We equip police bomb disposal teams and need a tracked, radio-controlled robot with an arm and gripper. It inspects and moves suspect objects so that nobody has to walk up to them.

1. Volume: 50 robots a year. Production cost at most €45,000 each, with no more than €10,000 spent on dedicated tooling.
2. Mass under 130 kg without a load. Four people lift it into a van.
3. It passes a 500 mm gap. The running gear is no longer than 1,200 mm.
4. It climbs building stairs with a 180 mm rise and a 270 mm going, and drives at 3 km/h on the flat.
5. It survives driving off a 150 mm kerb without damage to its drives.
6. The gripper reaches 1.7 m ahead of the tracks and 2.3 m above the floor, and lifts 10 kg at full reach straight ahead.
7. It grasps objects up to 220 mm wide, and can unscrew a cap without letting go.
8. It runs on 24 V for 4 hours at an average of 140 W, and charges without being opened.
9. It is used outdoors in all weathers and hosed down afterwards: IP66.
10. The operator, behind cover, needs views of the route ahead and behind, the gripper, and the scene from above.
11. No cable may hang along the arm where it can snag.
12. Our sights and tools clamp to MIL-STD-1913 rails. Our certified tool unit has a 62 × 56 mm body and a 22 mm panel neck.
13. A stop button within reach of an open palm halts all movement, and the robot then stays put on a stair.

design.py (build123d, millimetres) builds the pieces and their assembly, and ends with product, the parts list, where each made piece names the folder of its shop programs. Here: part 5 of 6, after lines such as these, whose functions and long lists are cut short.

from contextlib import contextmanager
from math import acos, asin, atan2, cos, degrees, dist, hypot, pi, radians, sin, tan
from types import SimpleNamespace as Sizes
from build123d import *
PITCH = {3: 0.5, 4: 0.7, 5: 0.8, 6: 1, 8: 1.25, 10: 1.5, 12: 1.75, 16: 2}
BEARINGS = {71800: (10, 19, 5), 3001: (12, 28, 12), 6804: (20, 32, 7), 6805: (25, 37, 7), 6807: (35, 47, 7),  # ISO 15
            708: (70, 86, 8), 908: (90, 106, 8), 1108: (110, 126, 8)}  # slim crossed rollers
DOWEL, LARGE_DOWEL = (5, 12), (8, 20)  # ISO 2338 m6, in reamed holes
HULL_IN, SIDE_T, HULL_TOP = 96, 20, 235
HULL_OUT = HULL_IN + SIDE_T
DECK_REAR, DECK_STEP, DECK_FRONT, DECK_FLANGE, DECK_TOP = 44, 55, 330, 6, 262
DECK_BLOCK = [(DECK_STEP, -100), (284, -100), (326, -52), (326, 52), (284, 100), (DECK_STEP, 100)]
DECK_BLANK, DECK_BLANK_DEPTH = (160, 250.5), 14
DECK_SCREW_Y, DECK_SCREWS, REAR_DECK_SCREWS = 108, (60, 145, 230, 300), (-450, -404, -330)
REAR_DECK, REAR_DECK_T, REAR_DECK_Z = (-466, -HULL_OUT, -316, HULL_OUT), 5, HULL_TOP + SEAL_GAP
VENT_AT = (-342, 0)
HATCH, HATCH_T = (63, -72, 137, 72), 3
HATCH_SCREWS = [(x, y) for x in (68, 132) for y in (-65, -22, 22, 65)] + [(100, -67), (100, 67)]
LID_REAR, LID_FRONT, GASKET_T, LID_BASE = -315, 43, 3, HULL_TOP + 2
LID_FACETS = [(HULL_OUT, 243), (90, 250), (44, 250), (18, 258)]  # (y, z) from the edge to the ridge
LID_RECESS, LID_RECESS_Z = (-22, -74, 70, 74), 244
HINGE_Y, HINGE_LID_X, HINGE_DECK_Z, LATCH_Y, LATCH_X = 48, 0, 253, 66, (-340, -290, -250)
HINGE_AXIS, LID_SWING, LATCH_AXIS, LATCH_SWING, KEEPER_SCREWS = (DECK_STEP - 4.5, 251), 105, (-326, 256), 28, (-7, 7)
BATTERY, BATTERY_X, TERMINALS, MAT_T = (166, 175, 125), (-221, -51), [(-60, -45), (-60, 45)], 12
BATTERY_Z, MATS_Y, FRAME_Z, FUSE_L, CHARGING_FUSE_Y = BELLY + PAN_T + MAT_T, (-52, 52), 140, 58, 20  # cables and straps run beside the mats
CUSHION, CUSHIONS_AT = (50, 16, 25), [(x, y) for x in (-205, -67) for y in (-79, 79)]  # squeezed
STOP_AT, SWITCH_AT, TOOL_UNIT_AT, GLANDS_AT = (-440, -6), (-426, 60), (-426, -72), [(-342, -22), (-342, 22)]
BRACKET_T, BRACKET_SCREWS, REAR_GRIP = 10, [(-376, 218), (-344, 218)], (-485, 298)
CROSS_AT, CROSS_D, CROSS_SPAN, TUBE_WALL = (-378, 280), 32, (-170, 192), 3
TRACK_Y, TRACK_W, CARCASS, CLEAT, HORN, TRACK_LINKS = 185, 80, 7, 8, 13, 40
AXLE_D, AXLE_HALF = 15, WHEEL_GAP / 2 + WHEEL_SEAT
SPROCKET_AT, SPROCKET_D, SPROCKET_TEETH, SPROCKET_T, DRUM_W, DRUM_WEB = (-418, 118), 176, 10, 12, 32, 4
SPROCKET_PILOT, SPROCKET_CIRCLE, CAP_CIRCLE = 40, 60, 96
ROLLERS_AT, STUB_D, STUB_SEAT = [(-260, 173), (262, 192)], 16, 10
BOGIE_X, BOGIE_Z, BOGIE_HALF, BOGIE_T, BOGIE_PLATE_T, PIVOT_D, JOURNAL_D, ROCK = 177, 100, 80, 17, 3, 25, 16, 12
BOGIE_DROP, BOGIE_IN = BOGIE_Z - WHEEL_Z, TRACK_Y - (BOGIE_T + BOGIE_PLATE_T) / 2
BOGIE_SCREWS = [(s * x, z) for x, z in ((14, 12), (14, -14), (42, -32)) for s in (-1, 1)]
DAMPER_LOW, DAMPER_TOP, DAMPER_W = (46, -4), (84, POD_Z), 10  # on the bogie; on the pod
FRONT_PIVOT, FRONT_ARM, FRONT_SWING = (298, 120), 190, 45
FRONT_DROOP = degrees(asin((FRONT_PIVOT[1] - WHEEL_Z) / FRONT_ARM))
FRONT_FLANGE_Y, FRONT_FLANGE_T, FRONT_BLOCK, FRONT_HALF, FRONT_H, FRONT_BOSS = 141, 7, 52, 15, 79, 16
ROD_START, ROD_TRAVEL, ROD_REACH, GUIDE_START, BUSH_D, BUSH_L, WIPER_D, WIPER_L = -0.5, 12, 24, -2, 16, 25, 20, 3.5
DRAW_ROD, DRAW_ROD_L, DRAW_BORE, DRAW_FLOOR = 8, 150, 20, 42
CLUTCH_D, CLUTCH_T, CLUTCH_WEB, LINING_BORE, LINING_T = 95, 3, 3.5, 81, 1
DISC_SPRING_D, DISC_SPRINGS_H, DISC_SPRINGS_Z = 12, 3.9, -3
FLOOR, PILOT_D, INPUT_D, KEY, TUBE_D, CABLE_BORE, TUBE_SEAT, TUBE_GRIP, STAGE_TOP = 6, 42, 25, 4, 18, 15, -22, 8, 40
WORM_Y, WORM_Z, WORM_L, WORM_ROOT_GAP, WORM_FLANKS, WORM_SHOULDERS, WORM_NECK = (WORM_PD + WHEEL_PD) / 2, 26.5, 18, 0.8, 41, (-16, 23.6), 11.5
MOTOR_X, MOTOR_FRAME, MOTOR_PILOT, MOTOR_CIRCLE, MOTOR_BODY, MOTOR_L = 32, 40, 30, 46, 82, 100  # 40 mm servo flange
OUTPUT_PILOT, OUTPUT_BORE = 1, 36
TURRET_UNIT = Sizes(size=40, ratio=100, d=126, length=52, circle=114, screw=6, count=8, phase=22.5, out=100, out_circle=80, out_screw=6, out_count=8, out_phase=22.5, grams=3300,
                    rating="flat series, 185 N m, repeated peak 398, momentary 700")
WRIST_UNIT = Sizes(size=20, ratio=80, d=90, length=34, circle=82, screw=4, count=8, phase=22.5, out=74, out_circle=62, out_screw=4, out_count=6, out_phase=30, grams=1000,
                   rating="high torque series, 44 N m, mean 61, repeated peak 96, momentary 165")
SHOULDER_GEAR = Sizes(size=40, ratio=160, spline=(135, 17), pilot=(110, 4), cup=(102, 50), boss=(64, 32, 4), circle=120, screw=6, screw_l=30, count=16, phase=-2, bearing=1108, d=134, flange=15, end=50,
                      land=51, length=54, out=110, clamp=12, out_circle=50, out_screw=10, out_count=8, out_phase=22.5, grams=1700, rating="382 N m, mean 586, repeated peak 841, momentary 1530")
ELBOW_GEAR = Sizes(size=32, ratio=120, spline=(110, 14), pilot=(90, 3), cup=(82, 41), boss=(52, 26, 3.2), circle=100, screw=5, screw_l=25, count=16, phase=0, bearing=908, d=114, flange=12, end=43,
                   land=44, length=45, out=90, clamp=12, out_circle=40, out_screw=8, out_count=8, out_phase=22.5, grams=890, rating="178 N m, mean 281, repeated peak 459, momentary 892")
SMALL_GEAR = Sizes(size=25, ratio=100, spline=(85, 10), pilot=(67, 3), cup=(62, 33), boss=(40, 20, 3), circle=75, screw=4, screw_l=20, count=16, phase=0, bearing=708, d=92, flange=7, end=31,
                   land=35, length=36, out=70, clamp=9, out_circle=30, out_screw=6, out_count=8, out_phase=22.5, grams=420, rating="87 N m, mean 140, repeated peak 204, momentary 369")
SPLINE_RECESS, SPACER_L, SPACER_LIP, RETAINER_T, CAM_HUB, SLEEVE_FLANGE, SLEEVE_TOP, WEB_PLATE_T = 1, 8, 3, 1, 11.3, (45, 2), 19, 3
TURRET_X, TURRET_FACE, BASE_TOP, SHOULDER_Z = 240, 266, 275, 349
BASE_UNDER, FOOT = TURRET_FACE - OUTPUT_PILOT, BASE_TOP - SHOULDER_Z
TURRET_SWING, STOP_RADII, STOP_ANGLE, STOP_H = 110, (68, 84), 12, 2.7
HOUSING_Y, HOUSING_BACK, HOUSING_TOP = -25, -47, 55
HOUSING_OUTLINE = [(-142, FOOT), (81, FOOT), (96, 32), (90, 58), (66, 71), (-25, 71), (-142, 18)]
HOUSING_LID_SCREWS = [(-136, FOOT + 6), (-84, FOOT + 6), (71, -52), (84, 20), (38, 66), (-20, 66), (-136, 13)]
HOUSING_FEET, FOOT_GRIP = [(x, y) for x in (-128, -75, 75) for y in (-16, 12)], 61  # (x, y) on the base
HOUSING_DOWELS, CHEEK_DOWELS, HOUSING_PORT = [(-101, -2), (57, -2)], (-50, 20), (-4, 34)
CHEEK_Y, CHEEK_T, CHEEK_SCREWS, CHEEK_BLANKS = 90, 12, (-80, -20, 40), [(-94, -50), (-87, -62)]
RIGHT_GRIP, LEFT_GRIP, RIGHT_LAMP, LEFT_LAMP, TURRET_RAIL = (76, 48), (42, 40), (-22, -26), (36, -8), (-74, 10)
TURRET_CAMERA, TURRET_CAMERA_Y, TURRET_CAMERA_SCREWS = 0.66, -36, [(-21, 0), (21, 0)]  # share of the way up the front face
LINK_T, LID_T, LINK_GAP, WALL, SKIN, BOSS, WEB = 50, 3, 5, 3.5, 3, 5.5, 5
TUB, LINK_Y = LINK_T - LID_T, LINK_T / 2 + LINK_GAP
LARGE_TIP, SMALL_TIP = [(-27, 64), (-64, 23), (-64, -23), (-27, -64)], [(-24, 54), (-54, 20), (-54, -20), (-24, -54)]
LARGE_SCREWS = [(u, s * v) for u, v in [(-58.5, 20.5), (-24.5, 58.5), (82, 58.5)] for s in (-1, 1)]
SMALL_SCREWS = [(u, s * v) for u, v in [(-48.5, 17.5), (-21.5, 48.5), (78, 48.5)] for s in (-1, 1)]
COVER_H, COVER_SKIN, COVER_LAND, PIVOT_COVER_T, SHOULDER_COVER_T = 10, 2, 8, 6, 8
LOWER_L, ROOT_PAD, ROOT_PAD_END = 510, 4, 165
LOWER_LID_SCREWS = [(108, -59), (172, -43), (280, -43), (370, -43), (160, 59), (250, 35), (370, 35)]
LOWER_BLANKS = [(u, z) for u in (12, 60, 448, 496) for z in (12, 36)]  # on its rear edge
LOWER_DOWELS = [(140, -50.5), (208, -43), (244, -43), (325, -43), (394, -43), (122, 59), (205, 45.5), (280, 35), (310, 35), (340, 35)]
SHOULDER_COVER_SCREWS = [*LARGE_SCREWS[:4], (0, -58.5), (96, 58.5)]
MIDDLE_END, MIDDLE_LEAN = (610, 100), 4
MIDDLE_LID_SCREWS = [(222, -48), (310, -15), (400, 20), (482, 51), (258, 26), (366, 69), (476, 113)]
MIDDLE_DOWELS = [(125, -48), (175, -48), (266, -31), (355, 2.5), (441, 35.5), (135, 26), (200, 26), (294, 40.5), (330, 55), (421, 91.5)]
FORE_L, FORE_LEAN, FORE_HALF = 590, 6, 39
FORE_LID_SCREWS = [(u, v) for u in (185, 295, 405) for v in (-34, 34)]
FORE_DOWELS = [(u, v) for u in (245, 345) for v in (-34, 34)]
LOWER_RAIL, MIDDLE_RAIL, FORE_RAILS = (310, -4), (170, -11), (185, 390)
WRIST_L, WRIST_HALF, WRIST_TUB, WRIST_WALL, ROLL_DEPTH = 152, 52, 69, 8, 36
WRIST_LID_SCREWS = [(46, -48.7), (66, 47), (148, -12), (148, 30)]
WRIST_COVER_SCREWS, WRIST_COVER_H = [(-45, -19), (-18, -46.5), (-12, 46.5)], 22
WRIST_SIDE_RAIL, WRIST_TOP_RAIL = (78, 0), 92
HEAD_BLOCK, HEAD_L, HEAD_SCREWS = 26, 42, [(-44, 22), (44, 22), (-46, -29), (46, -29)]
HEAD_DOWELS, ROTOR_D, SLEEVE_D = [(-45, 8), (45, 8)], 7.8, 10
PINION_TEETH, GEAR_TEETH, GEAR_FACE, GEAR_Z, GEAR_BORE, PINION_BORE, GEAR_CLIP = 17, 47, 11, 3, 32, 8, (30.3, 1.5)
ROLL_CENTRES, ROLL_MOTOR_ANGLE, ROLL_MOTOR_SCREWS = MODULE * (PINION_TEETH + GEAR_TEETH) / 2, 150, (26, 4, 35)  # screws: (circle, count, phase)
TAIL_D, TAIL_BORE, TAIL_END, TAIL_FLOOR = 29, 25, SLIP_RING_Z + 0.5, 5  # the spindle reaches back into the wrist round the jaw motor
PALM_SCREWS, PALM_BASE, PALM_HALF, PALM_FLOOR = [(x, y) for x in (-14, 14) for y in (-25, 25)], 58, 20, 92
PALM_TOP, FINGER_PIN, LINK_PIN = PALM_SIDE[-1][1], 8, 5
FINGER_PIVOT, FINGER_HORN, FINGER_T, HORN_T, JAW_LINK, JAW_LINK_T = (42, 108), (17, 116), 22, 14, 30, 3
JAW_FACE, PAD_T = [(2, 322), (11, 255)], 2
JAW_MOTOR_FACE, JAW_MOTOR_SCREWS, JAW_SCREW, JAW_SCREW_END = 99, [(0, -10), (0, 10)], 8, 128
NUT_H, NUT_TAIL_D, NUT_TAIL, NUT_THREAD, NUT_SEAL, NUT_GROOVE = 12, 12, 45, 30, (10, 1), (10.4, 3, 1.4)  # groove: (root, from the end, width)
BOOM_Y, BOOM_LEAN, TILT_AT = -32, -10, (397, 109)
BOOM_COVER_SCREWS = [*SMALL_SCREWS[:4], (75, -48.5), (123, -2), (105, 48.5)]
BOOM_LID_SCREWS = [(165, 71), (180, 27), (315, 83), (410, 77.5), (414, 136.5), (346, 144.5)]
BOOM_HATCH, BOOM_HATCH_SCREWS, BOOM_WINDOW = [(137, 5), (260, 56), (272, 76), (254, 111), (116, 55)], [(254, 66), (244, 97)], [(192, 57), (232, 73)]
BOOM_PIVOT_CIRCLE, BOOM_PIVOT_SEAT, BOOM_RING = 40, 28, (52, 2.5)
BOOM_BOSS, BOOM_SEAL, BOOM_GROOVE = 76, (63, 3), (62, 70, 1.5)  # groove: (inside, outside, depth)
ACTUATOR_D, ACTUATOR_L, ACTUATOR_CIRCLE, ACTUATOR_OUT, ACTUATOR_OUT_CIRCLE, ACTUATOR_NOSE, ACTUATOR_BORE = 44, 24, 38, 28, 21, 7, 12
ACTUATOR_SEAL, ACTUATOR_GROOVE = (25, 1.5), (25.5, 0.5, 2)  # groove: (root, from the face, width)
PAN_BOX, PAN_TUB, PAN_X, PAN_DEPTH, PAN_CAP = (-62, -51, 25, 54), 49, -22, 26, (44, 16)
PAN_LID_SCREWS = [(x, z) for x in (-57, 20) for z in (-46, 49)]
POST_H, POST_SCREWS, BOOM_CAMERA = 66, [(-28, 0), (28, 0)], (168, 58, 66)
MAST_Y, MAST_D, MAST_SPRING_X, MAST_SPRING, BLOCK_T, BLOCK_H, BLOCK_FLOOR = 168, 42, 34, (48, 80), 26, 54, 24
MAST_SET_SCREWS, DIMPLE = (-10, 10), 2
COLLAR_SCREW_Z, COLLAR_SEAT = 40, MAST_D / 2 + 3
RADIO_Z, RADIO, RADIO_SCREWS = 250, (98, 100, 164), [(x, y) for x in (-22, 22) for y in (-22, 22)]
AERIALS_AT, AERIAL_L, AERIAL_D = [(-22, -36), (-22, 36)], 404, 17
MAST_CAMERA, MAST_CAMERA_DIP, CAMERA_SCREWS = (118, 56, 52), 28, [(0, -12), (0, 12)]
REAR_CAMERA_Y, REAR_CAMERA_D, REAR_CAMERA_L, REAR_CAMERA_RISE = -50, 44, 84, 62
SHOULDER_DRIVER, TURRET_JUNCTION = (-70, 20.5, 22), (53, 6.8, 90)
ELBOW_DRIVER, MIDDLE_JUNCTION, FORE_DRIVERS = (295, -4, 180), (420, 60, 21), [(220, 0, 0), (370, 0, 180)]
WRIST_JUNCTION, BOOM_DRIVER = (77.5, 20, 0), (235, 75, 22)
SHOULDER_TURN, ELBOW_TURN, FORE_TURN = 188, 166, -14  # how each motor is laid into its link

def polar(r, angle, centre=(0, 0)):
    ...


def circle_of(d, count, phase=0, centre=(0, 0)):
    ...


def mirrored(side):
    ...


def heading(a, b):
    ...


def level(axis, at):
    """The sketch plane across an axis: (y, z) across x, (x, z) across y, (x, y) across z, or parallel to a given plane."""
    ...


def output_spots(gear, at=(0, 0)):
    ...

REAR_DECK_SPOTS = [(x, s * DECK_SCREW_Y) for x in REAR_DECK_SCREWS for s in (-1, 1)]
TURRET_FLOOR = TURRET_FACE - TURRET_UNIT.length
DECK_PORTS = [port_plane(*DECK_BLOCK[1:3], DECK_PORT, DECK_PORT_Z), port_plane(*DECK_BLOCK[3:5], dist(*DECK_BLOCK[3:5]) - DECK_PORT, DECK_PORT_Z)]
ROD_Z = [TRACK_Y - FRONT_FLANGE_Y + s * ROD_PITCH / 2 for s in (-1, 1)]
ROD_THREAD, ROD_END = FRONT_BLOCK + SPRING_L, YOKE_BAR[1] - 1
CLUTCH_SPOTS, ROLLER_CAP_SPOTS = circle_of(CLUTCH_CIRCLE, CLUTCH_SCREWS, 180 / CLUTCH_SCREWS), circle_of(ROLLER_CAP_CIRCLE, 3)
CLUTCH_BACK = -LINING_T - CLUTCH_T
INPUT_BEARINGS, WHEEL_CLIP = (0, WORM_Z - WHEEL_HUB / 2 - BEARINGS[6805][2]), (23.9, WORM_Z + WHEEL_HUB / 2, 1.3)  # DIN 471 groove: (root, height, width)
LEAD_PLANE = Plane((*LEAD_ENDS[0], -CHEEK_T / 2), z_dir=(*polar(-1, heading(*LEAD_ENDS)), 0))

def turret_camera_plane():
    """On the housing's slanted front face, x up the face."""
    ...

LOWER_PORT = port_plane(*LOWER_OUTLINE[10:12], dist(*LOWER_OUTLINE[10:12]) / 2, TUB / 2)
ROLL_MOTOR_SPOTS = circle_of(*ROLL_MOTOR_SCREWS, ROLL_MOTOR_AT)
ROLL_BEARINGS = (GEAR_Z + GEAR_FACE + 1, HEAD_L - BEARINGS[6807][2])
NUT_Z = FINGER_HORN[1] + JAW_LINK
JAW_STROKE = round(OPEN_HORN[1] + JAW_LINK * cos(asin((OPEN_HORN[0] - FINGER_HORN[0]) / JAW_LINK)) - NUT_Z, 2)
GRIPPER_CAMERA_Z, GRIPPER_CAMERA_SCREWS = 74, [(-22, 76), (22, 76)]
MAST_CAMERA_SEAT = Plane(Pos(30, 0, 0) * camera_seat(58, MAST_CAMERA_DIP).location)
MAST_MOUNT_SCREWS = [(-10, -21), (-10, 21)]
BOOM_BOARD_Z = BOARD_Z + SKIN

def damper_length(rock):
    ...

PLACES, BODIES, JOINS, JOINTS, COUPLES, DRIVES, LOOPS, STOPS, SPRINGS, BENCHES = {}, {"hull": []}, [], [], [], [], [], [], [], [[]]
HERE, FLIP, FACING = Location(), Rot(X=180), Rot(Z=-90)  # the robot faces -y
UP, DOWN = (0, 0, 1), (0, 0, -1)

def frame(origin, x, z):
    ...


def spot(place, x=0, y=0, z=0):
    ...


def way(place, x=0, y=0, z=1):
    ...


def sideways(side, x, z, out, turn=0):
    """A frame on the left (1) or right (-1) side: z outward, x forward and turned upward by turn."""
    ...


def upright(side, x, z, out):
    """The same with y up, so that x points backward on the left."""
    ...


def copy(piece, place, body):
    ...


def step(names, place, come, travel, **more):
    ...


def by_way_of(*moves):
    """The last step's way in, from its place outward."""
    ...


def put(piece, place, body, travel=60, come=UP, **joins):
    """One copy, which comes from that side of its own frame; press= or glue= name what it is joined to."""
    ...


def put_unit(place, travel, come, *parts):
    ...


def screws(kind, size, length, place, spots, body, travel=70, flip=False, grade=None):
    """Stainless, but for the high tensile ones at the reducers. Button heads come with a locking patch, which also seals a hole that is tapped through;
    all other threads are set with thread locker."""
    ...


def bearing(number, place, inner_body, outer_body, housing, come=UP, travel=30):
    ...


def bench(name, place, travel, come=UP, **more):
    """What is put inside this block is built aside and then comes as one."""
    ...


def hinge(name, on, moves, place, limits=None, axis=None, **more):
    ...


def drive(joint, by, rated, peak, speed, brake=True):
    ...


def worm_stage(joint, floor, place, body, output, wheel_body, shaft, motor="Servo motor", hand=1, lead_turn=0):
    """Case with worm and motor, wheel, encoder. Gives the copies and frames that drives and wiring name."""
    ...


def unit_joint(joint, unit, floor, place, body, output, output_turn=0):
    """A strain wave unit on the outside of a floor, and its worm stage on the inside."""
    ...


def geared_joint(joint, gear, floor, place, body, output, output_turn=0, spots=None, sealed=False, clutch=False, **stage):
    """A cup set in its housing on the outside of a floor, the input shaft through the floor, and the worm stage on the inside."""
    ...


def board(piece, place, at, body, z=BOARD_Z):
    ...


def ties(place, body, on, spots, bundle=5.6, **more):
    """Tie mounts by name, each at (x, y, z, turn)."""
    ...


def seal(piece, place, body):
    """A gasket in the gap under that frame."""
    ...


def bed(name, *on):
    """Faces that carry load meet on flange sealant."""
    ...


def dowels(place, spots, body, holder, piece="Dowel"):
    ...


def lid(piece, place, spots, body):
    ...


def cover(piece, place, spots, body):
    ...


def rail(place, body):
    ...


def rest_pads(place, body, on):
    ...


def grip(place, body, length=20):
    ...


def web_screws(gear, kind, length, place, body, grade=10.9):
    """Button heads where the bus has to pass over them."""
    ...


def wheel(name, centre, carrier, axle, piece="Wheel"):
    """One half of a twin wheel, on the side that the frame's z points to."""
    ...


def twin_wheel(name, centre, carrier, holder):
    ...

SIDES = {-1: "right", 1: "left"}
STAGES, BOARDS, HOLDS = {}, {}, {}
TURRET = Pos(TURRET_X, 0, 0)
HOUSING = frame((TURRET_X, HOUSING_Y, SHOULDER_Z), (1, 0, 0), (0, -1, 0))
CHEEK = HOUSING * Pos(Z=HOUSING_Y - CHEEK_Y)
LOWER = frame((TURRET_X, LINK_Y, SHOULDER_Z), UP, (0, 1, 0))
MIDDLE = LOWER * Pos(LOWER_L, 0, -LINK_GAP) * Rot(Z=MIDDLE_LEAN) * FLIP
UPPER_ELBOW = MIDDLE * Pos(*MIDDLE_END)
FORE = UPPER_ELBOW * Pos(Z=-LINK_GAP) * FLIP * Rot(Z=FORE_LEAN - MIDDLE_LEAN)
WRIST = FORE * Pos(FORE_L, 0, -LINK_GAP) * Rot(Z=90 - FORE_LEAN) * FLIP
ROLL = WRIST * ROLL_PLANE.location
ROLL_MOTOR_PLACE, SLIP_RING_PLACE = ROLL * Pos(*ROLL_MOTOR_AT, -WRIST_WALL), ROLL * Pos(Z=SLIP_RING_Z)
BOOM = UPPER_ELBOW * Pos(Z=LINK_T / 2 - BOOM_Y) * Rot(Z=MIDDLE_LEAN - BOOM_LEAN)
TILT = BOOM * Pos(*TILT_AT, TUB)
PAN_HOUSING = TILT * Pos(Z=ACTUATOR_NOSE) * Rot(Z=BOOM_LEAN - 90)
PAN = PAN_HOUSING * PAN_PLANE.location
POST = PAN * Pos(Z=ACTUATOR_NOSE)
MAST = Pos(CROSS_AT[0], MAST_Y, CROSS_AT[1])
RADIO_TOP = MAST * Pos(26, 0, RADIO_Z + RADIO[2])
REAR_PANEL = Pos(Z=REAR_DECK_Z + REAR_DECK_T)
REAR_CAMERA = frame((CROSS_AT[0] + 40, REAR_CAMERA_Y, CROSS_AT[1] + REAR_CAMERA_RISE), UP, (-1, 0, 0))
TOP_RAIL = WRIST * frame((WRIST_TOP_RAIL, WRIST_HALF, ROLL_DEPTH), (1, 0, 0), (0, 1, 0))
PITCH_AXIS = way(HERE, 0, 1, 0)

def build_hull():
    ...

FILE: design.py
def build_bogie(side, end):
    name, pivot = f"{SIDES[side]} {'front' if end > 0 else 'rear'} bogie", upright(side, end * BOGIE_X, BOGIE_Z, BOGIE_IN)
    top, low = (end * DAMPER_TOP[0], DAMPER_TOP[1]), (end * (BOGIE_X - DAMPER_LOW[0]), BOGIE_Z + DAMPER_LOW[1])
    damper = sideways(side, *top, BOGIE_IN - DAMPER_W / 2, heading(top, low))
    hinge(name, "hull", name, pivot, [-ROCK, ROCK], PITCH_AXIS, holds_by="load")
    with bench(name, pivot, 90):
        beam = put("Bogie", pivot, name)
        put("Bogie bush", pivot * Pos(Z=1), name, press=beam)  # drawn at its fitted size
        put("Bogie plate", pivot * Pos(Z=BOGIE_T), name)
        screws("Button", 4, 12, pivot * Pos(Z=BOGIE_T + BOGIE_PLATE_T), BOGIE_SCREWS, name, 30)
        for k, x in enumerate((-BOGIE_HALF, BOGIE_HALF), 1):
            twin_wheel(f"{name} wheel {k}", pivot * Pos(x, -BOGIE_DROP, TRACK_Y - BOGIE_IN), name, beam)
        pair = put_unit(damper, 40, DOWN, ("Damper", f"{name} damper"), ("Damper rod", f"{name} damper rod"))
        put("Shoulder screw", sideways(side, *low, BOGIE_IN) * FLIP, name, 40)
    washer = pivot * Pos(Z=BOGIE_T + BOGIE_PLATE_T + 0.4)
    put("Washer M8", washer, "hull", 40)
    screws("Button", 8, 12, washer * Pos(Z=2), [(0, 0)], "hull", 40)
    put("Shoulder screw", sideways(side, *top, BOGIE_IN - DAMPER_W), "hull")
    hinge(f"{name} damper", "hull", f"{name} damper", damper, axis=PITCH_AXIS)
    JOINTS.append({"name": f"{name} damper rod", "type": "slide", "on": f"{name} damper", "moves": f"{name} damper rod", "at": spot(damper), "axis": way(damper, 1, 0, 0)})
    LOOPS.append({"between": [f"{name} damper rod", name], "at": spot(damper, damper_length(0)), "axis": PITCH_AXIS})
    STOPS.extend({"joint": name, "at": at, "between": pair} for at in (-ROCK, ROCK))


def build_running_gear(side):
    name = SIDES[side]
    arm, idler, sprocket = f"{name} front arm", f"{name} idler yoke", f"{name} sprocket"
    root = sideways(side, *FRONT_PIVOT, FRONT_FLANGE_Y, -FRONT_DROOP)
    middle, rods = root * Pos(Z=TRACK_Y - FRONT_FLANGE_Y), [root * Pos(Z=z) * Rot(Y=90) for z in ROD_Z]
    draw = middle * Rot(Y=90)
    # Six spring stacks squeeze the disc between two linings with 6 kN, and are set until it slips at 200 N m: a blow on the idler then lifts the arm and spares gear and rods.
    with bench(f"{name} pressure ring", root, 100):
        put("Clutch lining", root * Pos(Z=CLUTCH_BACK - LINING_T), arm, 10, glue=put("Pressure ring", root, arm))
    bed(put("Clutch disc", root, arm, 100), STAGES[arm].flange)
    screws("Button", SMALL_GEAR.out_screw, 16, root * Pos(Z=CLUTCH_BACK + OUTPUT_PILOT + CLUTCH_WEB), output_spots(SMALL_GEAR), arm, 100, grade=10.9)
    with bench(arm, root, 100):
        block = put("Front arm", root, arm)
        put("Clutch lining", root * Pos(Z=-LINING_T), arm, 10, DOWN, glue=block)
        for rod in rods:
            for piece, z in (("Guide bush", GUIDE_START), ("Guide bush", FRONT_BLOCK - WIPER_L - BUSH_L), ("Rod wiper", FRONT_BLOCK - WIPER_L)):
                put(piece, rod * Pos(Z=z), arm, 70, press=block)  # drawn at their fitted sizes
    step([copy("Disc springs", root * Pos(*p, DISC_SPRINGS_Z), arm) for p in CLUTCH_SPOTS], root, UP, 100)
    screws("Button", 5, 12, root * Pos(Z=DISC_SPRINGS_Z + DISC_SPRINGS_H), CLUTCH_SPOTS, arm, 100)
    # The springs press with 2070 N at 28% of their length, reach 40% at the inward stop, and still press with 370 N when the raised arm and the rocked bogie have let the idler out by 23 mm.
    for rod in rods:
        SPRINGS.append({"copy": put("Die spring", rod * Pos(Z=FRONT_BLOCK), arm), "from": [arm, spot(rod, z=FRONT_BLOCK)], "to": [idler, spot(rod, z=ROD_THREAD)]})
    JOINTS.append({"name": f"{name} tensioner", "type": "slide", "on": arm, "moves": idler, "at": spot(middle), "axis": way(root, 1, 0, 0), "range": [-ROD_TRAVEL, ROD_REACH]})
    with bench(idler, root, 135, (1, 0, 0)):
        yoke = put("Idler yoke", middle, idler)
        twin_wheel(f"{name} idler", middle * Pos(FRONT_ARM, 0), idler, yoke)
        for rod in rods:
            guide = put("Guide rod", rod, idler, 30, DOWN)
            put("Rod nut", rod * Pos(Z=ROD_THREAD) * Rot(Z=30), idler, 140, DOWN)
        put("Draw rod", draw * Pos(Z=ROD_END), idler, 30, DOWN)
    # The draw nut is the outward stop. It starts on 18 mm of rod with the springs free; run down, it locks the idler in, and with the arm raised the belt has 56 mm of slack.
    washer = put("Draw washer", draw * Pos(Z=DRAW_FLOOR - ROD_REACH) * FLIP, idler, 50)
    put("Draw nut", draw * Pos(Z=DRAW_FLOOR - ROD_REACH - 1.6) * FLIP, idler, 50)
    STOPS.extend({"joint": f"{name} tensioner", "at": at, "between": [piece, block]} for at, piece in ((-ROD_TRAVEL, guide), (ROD_REACH, washer)))
    for k, (end, at) in enumerate(zip(("rear", "front"), ROLLERS_AT), side + 2):  # after the clutch, which the front one overlaps
        centre = sideways(side, *at, TRACK_Y)
        wheel(f"{name} {end} roller inner", centre * FLIP, "hull", f"Roller stub-{k}")
        BENCHES[-1][-1]["from"] = way(centre)
        put("Roller spacer", centre, "hull", 70)
        wheel(f"{name} {end} roller outer", centre, "hull", f"Roller stub-{k}", "Roller wheel")
        screws("Button", 8, 12, centre * Pos(Z=AXLE_HALF + BEARINGS[3001][2]), [(0, 0)], "hull", 30)
    for end in (-1, 1):
        build_bogie(side, end)
    hub = sideways(side, *SPROCKET_AT, TRACK_Y)
    hinge(f"{name} track", "hull", sprocket, hub, axis=PITCH_AXIS)
    drums = [put("Sprocket drum", hub * Rot(Y=180) * Pos(Z=SPROCKET_T / 2), sprocket, 80, DOWN), put("Sprocket", hub * Pos(Z=SPROCKET_T / 2), sprocket)]
    screws("Cap", 6, 30, hub * Pos(Z=SPROCKET_T / 2 + DRUM_WEB), circle_of(SPROCKET_CIRCLE, 6), sprocket)
    put("Sprocket cap", hub * Pos(Z=SPROCKET_T / 2 + DRUM_WEB), sprocket)
    screws("Button", 5, 30, hub * Pos(Z=SPROCKET_T / 2 + DRUM_WEB + 16), circle_of(CAP_CIRCLE, 3, 30), sprocket)
    track = copy("Track", frame((0, side * TRACK_Y, 0), (1, 0, 0), (0, -1, 0)), "hull")
    BENCHES[-1].append({"put": [track], "in_place": "wound"})  # endless, and worked on from the side with the idler drawn in and the arm raised
    wheels = [body for body in BODIES if body.startswith(name) and body.endswith(("inner", "outer"))]
    COUPLES.extend({"follows": body, "drive": f"{name} track", "between": [BODIES[body][0], drums[body.endswith("outer")]], "belt": track} for body in wheels)


def build_turret():
    axis = frame((TURRET_X, 0, TURRET_FLOOR), (-1, 0, 0), DOWN)
    hinge("turret", "hull", "turret", axis, [-TURRET_SWING, TURRET_SWING], UP)
    hinge("shoulder", "turret", "lower arm", HOUSING, [-90, 90], PITCH_AXIS)
    with bench("turret deck", HERE, 110):
        deck = put("Turret deck", HERE, "hull")
        STAGES["turret"] = unit_joint("turret", TURRET_UNIT, deck, axis, "hull", "turret")
        ties(axis, "hull", STAGES["turret"].by[0], {"turret feed": (78, WORM_Y, WORM_Z + MOTOR_FRAME / 2, 0)}, after="@turret deck")
        put("Dust ring 40", TURRET * Pos(Z=(DECK_TOP + BASE_UNDER) / 2), "hull", 20)
        for port in DECK_PORTS:
            put("Port cap", port.location, "hull", 20)
        screws("Button", 8, 12, sideways(1, *DECK_BLANK, DECK_BLOCK[-1][1]), [(0, 0)], "hull", 20)
    bed(deck, "Right side plate-1", "Left side plate-1", "Bulkhead-2", "Belly pan-1")
    screws("Cap", 4, 16, Pos(Z=HULL_TOP + DECK_FLANGE), [(x, s * DECK_SCREW_Y) for x in DECK_SCREWS for s in SIDES], "hull")
    seal("Hatch", Pos(Z=DECK_TOP - HATCH_T), "hull")
    put("Deck hatch", Pos(Z=DECK_TOP - HATCH_T), "hull")
    screws("Button", 3, 8, Pos(Z=DECK_TOP), HATCH_SCREWS, "hull")
    yield
    with bench("turret base", HERE, 60):
        base = put("Turret base", TURRET, "turret")
        dowels(TURRET * Pos(Z=BASE_UNDER), HOUSING_DOWELS, "turret", base, "Large dowel")
        dowels(CHEEK * Pos(Z=DOWEL[1] / 2) * FLIP, [(x, 5 - FOOT) for x in CHEEK_DOWELS], "turret", base)
    bed(base, STAGES["turret"].flange)
    screws("Countersunk", 6, 20, TURRET * Pos(Z=BASE_TOP), output_spots(TURRET_UNIT), "turret", grade=10.9)
    with bench("turret housing", HERE, 40):
        housing = put("Turret housing", HOUSING, "turret")
        STAGES["shoulder"] = geared_joint("shoulder", SHOULDER_GEAR, housing, HOUSING * Rot(Z=SHOULDER_TURN), "turret", "lower arm", -SHOULDER_TURN, sealed=True, lead_turn=180)
        BOARDS["shoulder"] = board("Driver board", HOUSING, SHOULDER_DRIVER, "turret")
        BOARDS["turret junction"] = board("Junction board", HOUSING, TURRET_JUNCTION, "turret")
        put("Port cap", HOUSING * frame((HOUSING_OUTLINE[0][0], *HOUSING_PORT), UP, (-1, 0, 0)), "turret", 20)
        ties(HOUSING, "turret", housing, {"turret foot": (48, -54, FLOOR, 40)})
    bed(housing, base)
    screws("Cap", 6, 70, TURRET * Pos(Z=BASE_TOP + FOOT_GRIP), HOUSING_FEET, "turret", 160)
    camera, outside = HOUSING * turret_camera_plane().location, HOUSING * Pos(Z=HOUSING_TOP + LID_T)
    bed(put("Turret camera", camera, "turret", 20), housing)
    screws("Button", 3, 8, camera * Pos(Z=3), TURRET_CAMERA_SCREWS, "turret", 25)
    yield
    seal("Turret lid", HOUSING * Pos(Z=HOUSING_TOP), "turret")
    with bench("turret lid", HOUSING, 20):
        put("Turret lid", HOUSING * Pos(Z=HOUSING_TOP), "turret")
        rail(outside * Pos(*TURRET_RAIL), "turret")
        bed(put("Lamp", outside * Pos(*RIGHT_LAMP), "turret", 20), "Turret lid-1")
        screws("Button", 6, 12, HOUSING * Pos(Z=HOUSING_TOP), [RIGHT_LAMP], "turret", 20, flip=True)
    screws("Button", 3, 8, outside, HOUSING_LID_SCREWS, "turret", 20)
    grip(outside * Pos(*RIGHT_GRIP), "turret", 25)
    crest, tail = HOUSING_OUTLINE[5:7]
    slope = heading(crest, tail)
    rest_pads(HOUSING * frame((*polar(dist(crest, tail) / 2, slope, crest), 20), (*polar(1, slope), 0), (*polar(1, slope - 90), 0)), "turret", housing)
    drive("turret", STAGES["turret"].by, 150, 450, 15)
    # A servo's 0.48 N m gives 3.2 N m for each unit of the reducer's ratio, through the worm (12:1, 80%) and the reducer (70%), whose input makes only 240 rpm.
    # 10 kg at full stretch asks 474, 316 and 151 N m of shoulder, elbow and upper elbow, under their sets' repeated peaks of 841, 459 and 204 N m.
    # Over a lift from there to upright the cubic mean is 356, 238 and 113 N m, under the 586, 281 and 140 N m that the sets may take as a mean.
    drive("shoulder", STAGES["shoulder"].by, 500, 760, 9)


def build_lower_arm():
    body, outside = "lower arm", LOWER * Pos(Z=LINK_T)
    with bench(body, LOWER, 80):
        link = put("Lower arm", LOWER, body)
        dowels(outside * Pos(Z=-DOWEL[1]), LOWER_DOWELS, body, link)
        put("Port cap", LOWER * LOWER_PORT.location, body, 20)
        screws("Button", 3, 6, LOWER * level("y", -LARGE_TIP[0][1]).location, LOWER_BLANKS, body, 20)
    bed(link, STAGES["shoulder"].flange)
    put("Web plate", LOWER * Pos(Z=FLOOR), body)
    screws("Cap", SHOULDER_GEAR.out_screw, 30, LOWER * Pos(Z=FLOOR + WEB_PLATE_T), output_spots(SHOULDER_GEAR), body, grade=12.9)
    elbow = LOWER * Pos(LOWER_L, 0)
    hinge("elbow", body, "middle arm", elbow, [-100 - MIDDLE_LEAN, 170 - MIDDLE_LEAN])
    STAGES["elbow"] = geared_joint("elbow", ELBOW_GEAR, link, elbow * Rot(Z=ELBOW_TURN), body, "middle arm", MIDDLE_LEAN - ELBOW_TURN)
    drive("elbow", STAGES["elbow"].by, 340, 450, 12)
    put("Dust ring 32", elbow * Pos(Z=-LINK_GAP / 2), body, 50, DOWN)
    BOARDS["elbow"] = board("Driver board", LOWER, ELBOW_DRIVER, body)
    ties(LOWER, body, link, {"lower root": (90, 0, SKIN, 0), "lower middle": (200, -10, SKIN, 0), "elbow": (LOWER_L - 84, 31, SKIN, 0)})
    for u in (60, LOWER_L - 50):
        rest_pads(LOWER * frame((u, LARGE_TIP[0][1], TUB / 2), (-1, 0, 0), (0, 1, 0)), body, link)
    yield
    lid("Lower arm lid", LOWER * Pos(Z=TUB), LOWER_LID_SCREWS, body)
    cover("Elbow cover", outside * Pos(LOWER_L, 0) * Rot(Z=180), LARGE_SCREWS, body)
    rail(outside * Pos(*LOWER_RAIL), body)
    plate = put("Shoulder cover", outside, body, 20)
    screws("Countersunk", 4, 20, outside * Pos(Z=SHOULDER_COVER_T), SHOULDER_COVER_SCREWS, body, 40)
    bearing(6804, outside * Pos(Z=SHOULDER_COVER_T - BEARINGS[6804][2]), "turret", body, plate)
    with bench("turret cheek", CHEEK, 30, DOWN):
        cheek = put("Turret cheek", CHEEK, "turret")
        put("Trunnion", CHEEK, "turret", glue=cheek)
        put("Blanking plug", CHEEK * LEAD_PLANE.offset(3).location, "turret", 10, press=cheek)
        bed(put("Lamp", CHEEK * Pos(*LEFT_LAMP, -CHEEK_T) * FLIP, "turret", 20), cheek)
        screws("Button", 6, 16, CHEEK * Pos(Z=-5), [LEFT_LAMP], "turret", 30)
        grip(CHEEK * Pos(*LEFT_GRIP, -CHEEK_T) * FLIP, "turret")
        screws("Button", 4, 8, CHEEK * Pos(Z=-CHEEK_T), CHEEK_BLANKS, "turret", 20, flip=True)
    bed(cheek, "Turret base-1")
    screws("Cap", 5, 20, CHEEK * Pos(Z=-CHEEK_T), [(x, FOOT - 5) for x in CHEEK_SCREWS], "turret", 30, flip=True)


def build_middle_arm():
    body, outside = "middle arm", MIDDLE * Pos(Z=LINK_T)
    with bench(body, MIDDLE, 60):
        link = put("Middle arm", MIDDLE, body)
        dowels(outside * Pos(Z=-DOWEL[1]), MIDDLE_DOWELS, body, link)
    bed(link, STAGES["elbow"].flange)
    web_screws(ELBOW_GEAR, "Button", 25, MIDDLE, body)
    BOARDS["middle junction"] = board("Junction board", MIDDLE, MIDDLE_JUNCTION, body)
    ties(MIDDLE, body, link, {"middle root": (110, -20, SKIN, 0), "middle knee": (250, -6, SKIN, 15), "middle fore": (518, 72, SKIN, 0)})
    ties(MIDDLE, body, link, {"middle boom": (516, 100, SKIN, 0)}, 4.2, after="@roll head")
    rest_pads(MIDDLE * frame((32, LARGE_TIP[0][1], TUB / 2), (-1, 0, 0), (0, 1, 0)), body, link)
    yield
    lid("Middle arm lid", MIDDLE * Pos(Z=TUB), MIDDLE_LID_SCREWS, body)
    cover("Elbow cover", outside, LARGE_SCREWS, body)
    rail(outside * Pos(*MIDDLE_RAIL), body)

def build_forearm():
    body, outside, wrist = "forearm", FORE * Pos(Z=LINK_T), FORE * Pos(FORE_L, 0)
    hinge("upper elbow", "middle arm", body, FORE, [-170, 100])
    hinge("wrist", body, "wrist", wrist, [-215 + FORE_LEAN, 35 + FORE_LEAN])
    with bench(body, FORE, 50):
        link = put("Forearm", FORE, body)
        dowels(FORE * Pos(Z=LINK_T - DOWEL[1]), FORE_DOWELS, body, link)
        ties(FORE, body, link, {"upper elbow": (84, -31, SKIN, 0), "wrist": (FORE_L - 84, 31, SKIN, 0)})
        STAGES["upper elbow"] = geared_joint("upper elbow", SMALL_GEAR, link, FORE * Rot(Z=FORE_TURN), body, "middle arm", MIDDLE_LEAN - FORE_LEAN - FORE_TURN)
        STAGES["wrist"] = unit_joint("wrist", WRIST_UNIT, link, wrist * Rot(Z=180 + FORE_TURN), body, "wrist", 90 - FORE_LEAN - FORE_TURN)
        put("Dust ring 25", FORE * Pos(Z=-LINK_GAP / 2), body, 50, DOWN)
        put("Dust ring 20", wrist * Pos(Z=-LINK_GAP / 2), body, 50, DOWN)
        for joint, at in zip(("upper elbow", "wrist"), FORE_DRIVERS):
            BOARDS[joint] = board("Driver board", FORE, at, body)
        for u in FORE_RAILS:
            rail(FORE * frame((u, FORE_HALF, LINK_T / 2), (1, 0, 0), (0, 1, 0)), body)
    bed("Middle arm-1", STAGES["upper elbow"].flange)
    web_screws(SMALL_GEAR, "Button", 20, UPPER_ELBOW, "middle arm")
    drive("upper elbow", STAGES["upper elbow"].by, 160, 200, 15)
    drive("wrist", STAGES["wrist"].by, 55, 95, 18)
    yield
    lid("Forearm lid", FORE * Pos(Z=TUB), FORE_LID_SCREWS, body)
    cover("Forearm cover", outside, SMALL_SCREWS, body)
    cover("Forearm cover", outside * Pos(FORE_L, 0) * Rot(Z=180), SMALL_SCREWS, body)


def build_wrist():
    body, outside = "wrist", WRIST * Pos(Z=WRIST_TUB + LID_T)
    housing = put("Wrist housing", WRIST, body)
    bed(housing, STAGES["wrist"].flange)
    web_screws(WRIST_UNIT, "Cap", 16, WRIST, body, 12.9)
    dowels(ROLL * Pos(Z=-DOWEL[1] / 2), HEAD_DOWELS, body, housing)
    BOARDS["wrist junction"] = board("Junction board", WRIST, WRIST_JUNCTION, body)
    motor = ROLL_MOTOR_PLACE * Rot(Z=ROLL_MOTOR_ANGLE + 180)
    hinge("claw roll", body, "claw", ROLL)
    hinge("roll pinion", body, "roll pinion", motor)
    ring, _ = put_unit(SLIP_RING_PLACE, 80, UP, ("Slip ring", body), ("Slip ring rotor", "claw"))
    JOINS.append([ring, housing, "glue"])
    by = step([copy("Roll gearmotor", ROLL_MOTOR_PLACE, body), copy("Roll motor shaft", motor, "roll pinion")], motor, DOWN, 0)
    by_way_of(way(ROLL, 0, 0, -22.5), way(WRIST, 0, 0, 80))
    screws("Countersunk", 3, 12, ROLL, ROLL_MOTOR_SPOTS, body, 30)
    pinion = put("Roll pinion", motor * Pos(Z=WRIST_WALL + GEAR_Z + GEAR_FACE / 2), "roll pinion", 30, glue=by[1])  # keyed, with retaining compound
    keyed = ROLL * Rot(Z=ROLL_MOTOR_ANGLE + 180)
    with bench("roll head", ROLL, 50):
        head = put("Roll head", ROLL, body)
        front = bearing(6807, ROLL * Pos(Z=ROLL_BEARINGS[1]), "claw", body, head)
        spindle = put("Roll spindle", keyed, "claw", 90, press=front)  # a tube anvil through the head's empty rear seat backs the front inner ring
        JOINS.append([bearing(6807, ROLL * Pos(Z=ROLL_BEARINGS[0]), "claw", body, head, DOWN, 70), spindle, "press"])  # by both rings, with the anvil under the spindle's flange
        put("Key", keyed * Pos(GEAR_BORE / 2 - 2.5, 0, GEAR_Z + GEAR_FACE / 2), "claw", 0, press=spindle)
        by_way_of(way(keyed, 4, 0, 0), way(keyed, 0, 0, -60))
        gear = put("Roll gear", keyed * Pos(Z=GEAR_Z + GEAR_FACE / 2), "claw", 60, DOWN, glue=spindle)  # keyed, with retaining compound
        put("Circlip 32", keyed * Pos(Z=GEAR_Z - GEAR_CLIP[1]), "claw", 50, DOWN)
        put("Rotor sleeve", ROLL * Pos(Z=TAIL_END), "claw", 10, DOWN, glue=spindle)  # turns the slip ring's rotor without forcing it aside, and pulls off with the head
    bed(head, housing)
    screws("Cap", 4, 25, ROLL * Pos(Z=20), HEAD_SCREWS, body, 40)
    COUPLES.append({"follows": "roll pinion", "drive": "claw roll", "ratio": -GEAR_TEETH / PINION_TEETH, "between": [pinion, gear]})
    drive("claw roll", by, 20, 30, 60)
    yield
    lid("Wrist lid", WRIST * Pos(Z=WRIST_TUB), WRIST_LID_SCREWS, body)
    rail(outside * Pos(*WRIST_SIDE_RAIL), body)
    cover("Wrist cover", outside, WRIST_COVER_SCREWS, body)
    rail(TOP_RAIL, body)


def build_claw():
    body, motor, nut_place = "claw", ROLL * Pos(Z=JAW_MOTOR_FACE), ROLL * Pos(Z=NUT_Z)
    with bench("palm", ROLL, 90):
        palm = put("Palm", ROLL, body)
        by = put_unit(motor, 130, DOWN, ("Jaw gearmotor", body), ("Jaw screw", "jaw screw"))
        screws("Countersunk", 3, 30, ROLL * Pos(Z=PALM_TOP), JAW_MOTOR_SCREWS, body, 90)
    bed(palm, "Roll spindle-1")
    screws("Cap", 4, 14, ROLL * Pos(Z=PALM_BASE), PALM_SCREWS, body, 90)
    bed(put("Gripper camera", ROLL, body, 30, (0, 1, 0)), palm)
    screws("Button", 3, 8, ROLL * level("y", PALM_HALF + 3).location, GRIPPER_CAMERA_SCREWS, body, 30, flip=True)
    with bench("jaw nut", nut_place, 90):
        nut = put("Jaw nut", nut_place, "jaw nut")
        put("Nut seal", nut_place * Pos(Z=NUT_GROOVE[1] + NUT_GROOVE[2] / 2 - NUT_TAIL), "jaw nut", 10, DOWN)
    JOINTS.append({"name": "jaw nut", "type": "slide", "on": body, "moves": "jaw nut", "at": spot(nut_place), "axis": way(ROLL), "range": [0, JAW_STROKE]})
    hinge("jaw screw", body, "jaw screw", motor)
    COUPLES.append({"follows": "jaw screw", "drive": "jaw nut", "ratio": -360 / PITCH[JAW_SCREW], "between": [by[1], nut]})
    drive("jaw nut", by, 3000, 3400, 1.2, False)  # the screw locks itself
    for name, turn in (("upper finger", 0), ("lower finger", 180)):
        plane = ROLL * Rot(Z=turn) * Plane.XZ.location
        pivot, horn, link = plane * Pos(*FINGER_PIVOT), plane * Pos(*FINGER_HORN), f"{name} link"
        with bench(name, plane, 70, (1, 0, 0)):
            finger = put("Finger", plane, name)
            slope = heading(*JAW_FACE)
            put("Finger pad", plane * frame((*JAW_FACE[0], 0), (*polar(1, slope), 0), (*polar(1, slope - 90), 0)), name, 10, glue=finger)
            plates = [put("Jaw link", horn * Pos(Z=s * (HORN_T + JAW_LINK_T + 0.2) / 2), link, 20, (0, 0, s)) for s in SIDES]
            pins = [put("Link pin", horn * Pos(Z=-10), link, 30)]
        pins.append(put("Link pin", horn * Pos(0, JAW_LINK, -10), link, 30))
        JOINS.extend([pin, plate, "press"] for pin in pins for plate in plates)
        put("Finger pin", pivot * Pos(Z=-PALM_HALF), body, press=palm)
        hinge(name, body, name, pivot)
        STOPS.append({"joint": "jaw nut", "at": JAW_STROKE, "between": [finger, palm]})
        hinge(link, name, link, horn)
        LOOPS.append({"between": [link, "jaw nut"], "at": spot(horn, y=JAW_LINK), "axis": way(plane)})


def head_actuator(joint, place, output_place, body, output, wall):
    with bench(f"{joint} actuator", place, 20, DOWN):
        by = step([copy("Head actuator", place, body), copy("Head actuator output", output_place, output)], place, DOWN, 20)
        put("Head seal", place * Pos(Z=ACTUATOR_GROOVE[1] + ACTUATOR_GROOVE[2] / 2), output, 10)
    bed(by[0], wall)
    drive(joint, by, 3, 5, 45, False)


def build_boom():
    body, plate = "boom", UPPER_ELBOW * Pos(Z=LINK_T) * Rot(Z=180)
    with bench("boom pivot", plate, 20):
        bed(put("Pivot cover", plate, "middle arm"), "Middle arm lid-1")
        pivot = put("Boom pivot", BOOM, "middle arm", 60, DOWN)
        screws("Countersunk", 4, 10, plate * Pos(Z=PIVOT_COVER_T), circle_of(BOOM_PIVOT_CIRCLE, 4, 45), "middle arm")
    screws("Countersunk", 4, 16, plate * Pos(Z=PIVOT_COVER_T), SMALL_SCREWS, "middle arm", 30)
    hinge(body, "middle arm", body, BOOM, [-150, 30], PITCH_AXIS)
    with bench(body, BOOM, 50):
        link = put("Boom", BOOM, body)
        put("Boom seal", BOOM * Pos(Z=(BOOM_GROOVE[2] + BOOM_Y + LINK_T / 2 + PIVOT_COVER_T) / 2), body, 10, DOWN)
        ties(BOOM, body, link, {"boom root": (84, -16, FLOOR, 20), "boom middle": (172, 42, FLOOR, 22), "boom head": (316, 108, FLOOR, 10)}, 4.2)
        JOINS.extend([[bearing(6805, BOOM * Pos(Z=z), "middle arm", body, link, come, 40), pivot, "glue"] for z, come in zip(INPUT_BEARINGS, (DOWN, UP))])  # the standing rings slide on, with retaining compound
    put("Long key", BOOM * Pos(INPUT_D / 2 - 2.5, 0, WORM_Z), "middle arm", 10, (1, 0, 0), press=pivot)
    STAGES[body] = worm_stage(body, link, BOOM, body, "middle arm", "middle arm", pivot, "Boom gearmotor")
    JOINS.append([STAGES[body].ring, pivot, "glue"])
    drive(body, STAGES[body].by, 13, 20, 20)
    BOARDS[body] = board("Driver board", BOOM, BOOM_DRIVER, body, BOOM_BOARD_Z)
    hinge("tilt", body, "camera head", TILT, [-90, 45], PITCH_AXIS)
    hinge("pan", "camera head", "boom camera", PAN, [-180, 180])
    seal("Boom lid", BOOM * Pos(Z=TUB), body)
    with bench("boom lid", BOOM, 40):
        top = put("Boom lid", BOOM * Pos(Z=TUB), body)
        head_actuator("tilt", TILT, PAN_HOUSING * Pos(Z=-ACTUATOR_NOSE), body, "camera head", top)
        screws("Button", 3, 8, TILT * Pos(Z=LID_T), circle_of(ACTUATOR_CIRCLE, 4, 45), body, 20)
    screws("Button", 3, 8, BOOM * Pos(Z=LINK_T), BOOM_LID_SCREWS[2:], body, 20)
    bed(put("Boom hatch", BOOM * Pos(Z=LINK_T), body, 20), top)
    for length, spots in ((12, BOOM_LID_SCREWS[:2]), (6, BOOM_HATCH_SCREWS)):
        screws("Button", 3, length, BOOM * Pos(Z=LINK_T + LID_T), spots, body, 20)
    cover("Boom cover", BOOM * Pos(Z=LINK_T), BOOM_COVER_SCREWS, body)
    housing = put("Pan housing", PAN_HOUSING, "camera head", 20)
    bed(housing, "Head actuator output-1")
    put("Pan cap", PAN_HOUSING * frame((PAN_X - 12, PAN_BOX[1], PAN_TUB / 2), (1, 0, 0), (0, -1, 0)), "camera head", 10, glue=housing)
    screws("Button", 3, 8, PAN_HOUSING * Pos(Z=SKIN), circle_of(ACTUATOR_OUT_CIRCLE, 4, 45), "camera head")
    head_actuator("pan", PAN, PAN, "camera head", "boom camera", housing)
    by_way_of(way(PAN, 0, 0, -9), way(PAN_HOUSING, 0, 0, 60))
    screws("Button", 3, 8, PAN * Pos(Z=WALL), circle_of(ACTUATOR_CIRCLE, 4, 45), "camera head", 20)
    put("Camera post", POST, "boom camera", 20)  # the camera's lead runs down inside it
    screws("Button", 3, 8, POST * Pos(Z=SKIN), circle_of(ACTUATOR_OUT_CIRCLE, 4, 45), "boom camera", 80)
    bed("Camera post-1", "Head actuator output-2", put("Boom camera", POST * Pos(Z=POST_H), "boom camera", 20))
    screws("Button", 3, 12, POST * Pos(Z=POST_H - 5), POST_SCREWS, "boom camera", 20, flip=True)
    lid("Pan lid", PAN_HOUSING * Pos(Z=PAN_TUB), PAN_LID_SCREWS, "camera head")


def build_rear():
    seal("Rear deck", Pos(Z=REAR_DECK_Z), "hull")
    step([copy("Shim", Pos(*p, HULL_TOP), "hull") for p in REAR_DECK_SPOTS], HERE, UP, 20)
    with bench("rear deck", HERE, 60):
        put("Rear deck", Pos(Z=REAR_DECK_Z), "hull")
        put("Vent", REAR_PANEL * Pos(*VENT_AT), "hull", 20)
        for piece, at in (("Stop button", STOP_AT), ("Main switch", SWITCH_AT), ("Tool circuit unit", TOOL_UNIT_AT)):
            put(piece, REAR_PANEL * Pos(*at), "hull")
            put("Panel nut", Pos(*at, REAR_DECK_Z) * FLIP, "hull", 50)
        for k, at in enumerate(GLANDS_AT, 1):
            HOLDS[f"gland {k}"] = {"by": put("Cable gland", REAR_PANEL * Pos(*at), "hull", 20), "at": spot(REAR_PANEL, *at, 15), "along": UP, "after": "@rear deck"}
    screws("Cap", 4, 16, REAR_PANEL, REAR_DECK_SPOTS, "hull")


def build_battery_lid():
    body = "battery lid"
    with bench(body, HERE, 60):
        top = put("Battery lid", HERE, body)
        put("Lid gasket", Pos(Z=LID_BASE - GASKET_T), body, 20, DOWN, glue=top)
        for at in CUSHIONS_AT:
            put("Battery cushion", Pos(*at, BATTERY_Z + BATTERY[2] - 3), body, 30, DOWN, glue=top)
    hinges = [put_unit(Pos(Y=s * HINGE_Y), 30, UP, ("Lid hinge", "hull"), ("Hinge leaf", body)) for s in SIDES]
    screws("Button", 4, 8, Pos(Z=LID_RECESS_Z + 3), [(HINGE_LID_X, s * HINGE_Y) for s in SIDES], body, 20)
    screws("Button", 4, 8, Plane.YZ.offset(DECK_STEP - 3).location, [(s * HINGE_Y, HINGE_DECK_Z) for s in SIDES], "hull", 12, flip=True)
    hinge(body, "hull", body, sideways(1, *HINGE_AXIS, 0), [0, LID_SWING], holds_by=hinges[0], after={f"{name} latch": LATCH_SWING for name in SIDES.values()})
    STOPS.append({"joint": body, "at": LID_SWING, "between": [hinges[0][1], "Turret deck-1"]})
    for s in SIDES:
        put("Latch keeper", Pos(Y=s * LATCH_Y), "hull", 30)
    screws("Button", 4, 8, REAR_PANEL * Pos(Z=3), [(LATCH_X[0], s * LATCH_Y + y) for s in SIDES for y in KEEPER_SCREWS], "hull", 30)
    for s, name in SIDES.items():
        latch = put_unit(Pos(Y=s * LATCH_Y), 0, UP, ("Lid latch", body), ("Latch lever", f"{name} latch"))
        by_way_of(way(HERE, 5, 0, 0), way(HERE, 0, 0, 30))
        hinge(f"{name} latch", body, f"{name} latch", sideways(-1, *LATCH_AXIS, -s * LATCH_Y), [0, LATCH_SWING], holds_by=latch)
    screws("Button", 4, 8, Pos(Z=LID_FACETS[1][1] + 3), [(x, s * LATCH_Y) for x in LATCH_X[1:] for s in SIDES], body, 30)


def build_mast():
    for y in (-HULL_OUT, HULL_OUT + BRACKET_T):
        side = 1 if y > 0 else -1
        put("Rear bracket", frame((0, y, 0), (1, 0, 0), (0, -1, 0)), "hull", 60, (0, 1, 0))
        screws("Button", 6, 20, sideways(side, 0, 0, HULL_OUT + BRACKET_T), [(x, -side * z) for x, z in BRACKET_SCREWS], "hull", 30)
        grip(sideways(side, *REAR_GRIP, HULL_OUT + BRACKET_T), "hull")
    clamp = Pos(CROSS_AT[0], REAR_CAMERA_Y, CROSS_AT[1])
    holder, bosses = put("Rear camera clamp", clamp, "hull"), [clamp * Rot(Y=-90) * Pos(Z=CROSS_D / 2 + 7), clamp * Pos(Z=REAR_CAMERA_RISE + REAR_CAMERA_D / 2 + 7)]
    for boss in bosses:
        put("Insert", boss, "hull", 10, press=holder)  # knurled, and melted in
    put("Cross tube", sideways(1, *CROSS_AT, 0), "hull", 320)
    screws("Set", 5, 12, Pos(CROSS_AT[0], 0, CROSS_AT[1] + CROSS_D / 2 - DIMPLE + 12), [(0, s * (HULL_OUT + BRACKET_T / 2)) for s in SIDES], "hull", 20)
    screws("Button", 5, 8, bosses[0] * Pos(Z=1), [(0, 0)], "hull", 10)
    put("Rear camera", REAR_CAMERA, "hull", 70)
    screws("Button", 5, 8, bosses[1] * Pos(Z=1), [(0, 0)], "hull", 20)
    springs, table = mirrored([(MAST_SPRING_X, 0)]), RADIO_TOP * MAST_CAMERA_SEAT.location
    with bench("mast", HERE, 60, (0, 1, 0)):
        put("Mast foot", MAST, "hull")
        for at in springs:
            put("Mast spring", MAST * Pos(*at, MAST_SPRING[0]), "hull", 20)
        screws("Countersunk", 6, 35, MAST * Pos(Z=MAST_SPRING[0] - BLOCK_T), springs, "hull", flip=True)
        block = put("Spring block", MAST * Pos(Z=MAST_SPRING[1]), "hull", 20)
        screws("Countersunk", 6, 35, MAST * Pos(Z=MAST_SPRING[1] + BLOCK_T), springs, "hull")
        tube = put("Mast tube", MAST, "hull", glue=block)
        for side in SIDES:
            screws("Button", 4, 8, MAST * sideways(side, 0, MAST_SPRING[1] + COLLAR_SCREW_Z, COLLAR_SEAT), [(0, 0)], "hull", 20)
        put("Mast flange", MAST * Pos(Z=RADIO_Z), "hull", glue=tube)
        put("Radio", MAST * Pos(Z=RADIO_Z), "hull", 20)
        for pair in (RADIO_SCREWS[:2], RADIO_SCREWS[2:]):
            screws("Button", 4, 12, MAST * Pos(Z=RADIO_Z - 6), pair, "hull", flip=True)
            by_way_of(way(HERE, 0, 0, -30), way(HERE, 4 * pair[0][0], 0, 0))
        with bench("mast camera", HERE, 20):
            put("Mast camera mount", RADIO_TOP, "hull")
            put("Mast camera", table, "hull", 20)
            screws("Button", 4, 12, table * Pos(Z=-6), CAMERA_SCREWS, "hull", 90, flip=True)
        screws("Button", 4, 12, RADIO_TOP * Pos(Z=6), MAST_MOUNT_SCREWS, "hull", 20)
        for at in AERIALS_AT:
            put("Aerial", MAST * Pos(*at, RADIO_Z + RADIO[2]), "hull", 20)
    screws("Set", 5, 12, MAST * Pos(Z=DIMPLE - CROSS_D / 2 - 12), [(0, y) for y in MAST_SET_SCREWS], "hull", 15, flip=True)
    for side, end in zip(SIDES, CROSS_SPAN):
        put("Tube plug", sideways(side, *CROSS_AT, abs(end)), "hull", 20, press="Cross tube-1")


def build():
    build_hull()
    turret = build_turret()
    next(turret)
    build_rear()
    build_battery_lid()
    build_mast()
    for side in SIDES:
        build_running_gear(side)
    next(turret)
    links = [build_lower_arm(), build_middle_arm(), build_forearm(), build_wrist()]
    for link in links + links:  # all are mounted and wired, then all are closed
        next(link, None)
    next(turret, None)
    build_claw()
    build_boom()


#
# BAT   two 12 V 28 Ah batteries in series, through a 60 A fuse on the plus pole and the main switch to the power board, 55 A. The hull carries no current.
#       The charging socket has its own 10 A fuse on the same pole, ahead of the switch: the robot charges switched off, and the charger can't make it live.
#       The power board's breakers reset by themselves, so that the deck needn't come off.
# RUN   24 V 5 A through the stop button. It feeds every brake coil, enables every bridge, precharges VM and, a quarter second later, pulls in the three relays.
#       The button so applies the brakes and blocks the bridges even if a relay has welded, which the drivers then report from VM.
#       Roll, jaw, pan and tilt drives have no RUN, so a fourth relay, in series, cuts the arm bus as well. The power board pulls in none of the four
#       unless VM was dead before the precharge and the arm bus still is as it begins; the fourth then goes first, at a few volts.
# VM    24 V for all drives, through those relays: 30 A to each track controller, 20 A to the hull bus (front arms), 20 A to the arm bus, 7.5 A to the tool unit.
#       A servo takes 7.4 A at its rating, and a lift with four joints at theirs 17 A. Diodes lead what the drives generate back past the open relays.
# VL    24 V, always on: 5 A for computer, drivers' logic, junction boards, three cameras and two lamps; 1.5 A for radio, mast and rear cameras.
# DATA  100BASE-T1, each twisted pair between two ports only. The radio's switch has the computer, the rear and mast cameras and the arm;
#       up the arm the relays of each junction board put J1's pair through to J3, or on a CAN command to J2 or J4, so that the arm's port has the one camera
#       that the operator has chosen. The driver boards and head actuators only pass the pair on.
# Each junction board passes the bus from J1 to J3, fuses the thin wires behind J2 (VM 3 A, VL 1.5 A) and J4 (VM 2 A, VL 1 A), and switches and dims VL on J2 (lamps).
# Each worm stage has its own driver board, which feeds motor, brake and Hall sensors on J3 and reads the ring encoder on J4.
# The bus crosses each hollow shaft as loose wires, and is tied off with that joint in the middle of its range. Elbow, upper elbow and wrist so twist it by
# 135, 135 and 125 degrees each way over 107, 97 and 112 mm: 1390 degrees a metre at most, where the 1.2 mm pairs bear 1670 and the AWG16 wires 1710.
# The track controllers feed the hub drives with their brakes. Roll, jaw, tilt and pan drives and the tool unit hang on CAN with their own controllers.

BUS_NETS = ["VM", "VM", "VL", "CANH", "DATA_A", "GND", "GND", "RUN", "CANL", "DATA_B"]  # the pins of each kind of socket, in order
TRACK_NETS = ["VM", "VM", "VM", "CANH", "RUN", "GND", "GND", "GND", "CANL"]
HUB_NETS = ["U", "V", "W", "RUN", "HALL_A", "HALL_B", "HALL_C", "U", "V", "W", "BRAKE", "+5V", "GND"]
MOTOR_NETS = ["U", "V", "W", "BRAKE_FEED", "BRAKE", "GND", "HALL_A", "HALL_B", "HALL_C", "+3V3"]
DEVICE_ON_BUS, NODE_ON_BUS, COMPUTER_ON_BUS, HEAD_ON_BUS, BOOM_ON_BUS = (3, 7, 5, 10), (1, 6, 4, 9), (3, 4, 5, 7, 9, 10), (1, 3, 4, 5, 6, 7, 9, 10), (1, 3, 4, 5, 6, 7, 9, 10, 8)
DEVICE_NETS, NODE_NETS, COMPUTER_NETS, HEAD_NETS, BOOM_NETS = [[BUS_NETS[pin - 1] for pin in pins] for pins in (DEVICE_ON_BUS, NODE_ON_BUS, COMPUTER_ON_BUS, HEAD_ON_BUS, BOOM_ON_BUS)]
ENCODER_NETS, PAIRS = ["+3V3", "GND", "CLOCK", "ANGLE"], [("CANH", "CANL"), ("DATA_A", "DATA_B")]
RADIO_NETS = ["VL", "GND", *[f"{net}_{port}" for port in ("HULL", "ARM", "REAR") for net in PAIRS[1]]]


def own_nets(nets, suffix, *fused):
    """A socket's data pair and its fused supplies are nets of their own."""
    return [f"{net}_{suffix}" if net in fused + PAIRS[1] else net for net in nets]


SOCKET_NETS = {
    "Junction board": {ref: own_nets(BUS_NETS, ref, *fused) for ref, fused in (("J1", ()), ("J2", ("VM", "VL")), ("J3", ()), ("J4", ("VM", "VL")))},
    "Power board": {"J2": own_nets(TRACK_NETS, "RIGHT", "VM"), "J3": own_nets(BUS_NETS, "ARM", "VM"), "J4": own_nets(BUS_NETS, "HULL", "VM"), "J5": own_nets(TRACK_NETS, "LEFT", "VM"),
                    "J6": own_nets(RADIO_NETS, "REAR", "VL"), "J7": own_nets(DEVICE_NETS, "REAR", "VL"), "J8": own_nets(NODE_NETS, "TOOL", "VM")},
}
COLOURS = {"VM": "red", "BAT": "red", "CHARGE": "red", "LINK": "blue", "VL": "orange", "GND": "black", "CANH": "yellow", "CANL": "green", "DATA_A": "white", "DATA_B": "blue", "U": "yellow", "V": "green", "W": "blue",
           "STOP": "brown", "RUN": "pink", "BRAKE_FEED": "pink", "BRAKE": "violet", "HALL_A": "white", "HALL_B": "grey", "HALL_C": "brown", "+3V3": "orange", "+5V": "orange", "CLOCK": "white", "ANGLE": "grey",
           **dict(zip(RADIO_NETS[2:], ("white", "blue", "yellow", "green", "grey", "pink")))}
SIGNAL, FINE, LOGIC, MAIN = (26, 0.1), (28, 0.1), (20, 2.5), (6, 55)  # (AWG, amps)
BUS_SIZES = [(16, 10), (16, 10), LOGIC, FINE, FINE] * 2
HEAD_SIZES, DEVICE_SIZES = [(26, 0.7), (26, 0.3), FINE, FINE] * 2, [(26, 0.3), (26, 0.3), FINE, FINE]
THIN_WALLED, IN_TURN = (16, 20), range(1, 15)
PAIR, CROSSING_PAIR, CAMERA_CABLE = {"kind": "2x0.08 twisted pair robot cable", "d": 1.6}, {"kind": "2x0.05 twisted pair robot cable", "d": 1.2}, "2x2x0.14 twisted PUR cable"
POWER_CONTACTS = {"amps": 12.5, "mm2": 1.5}
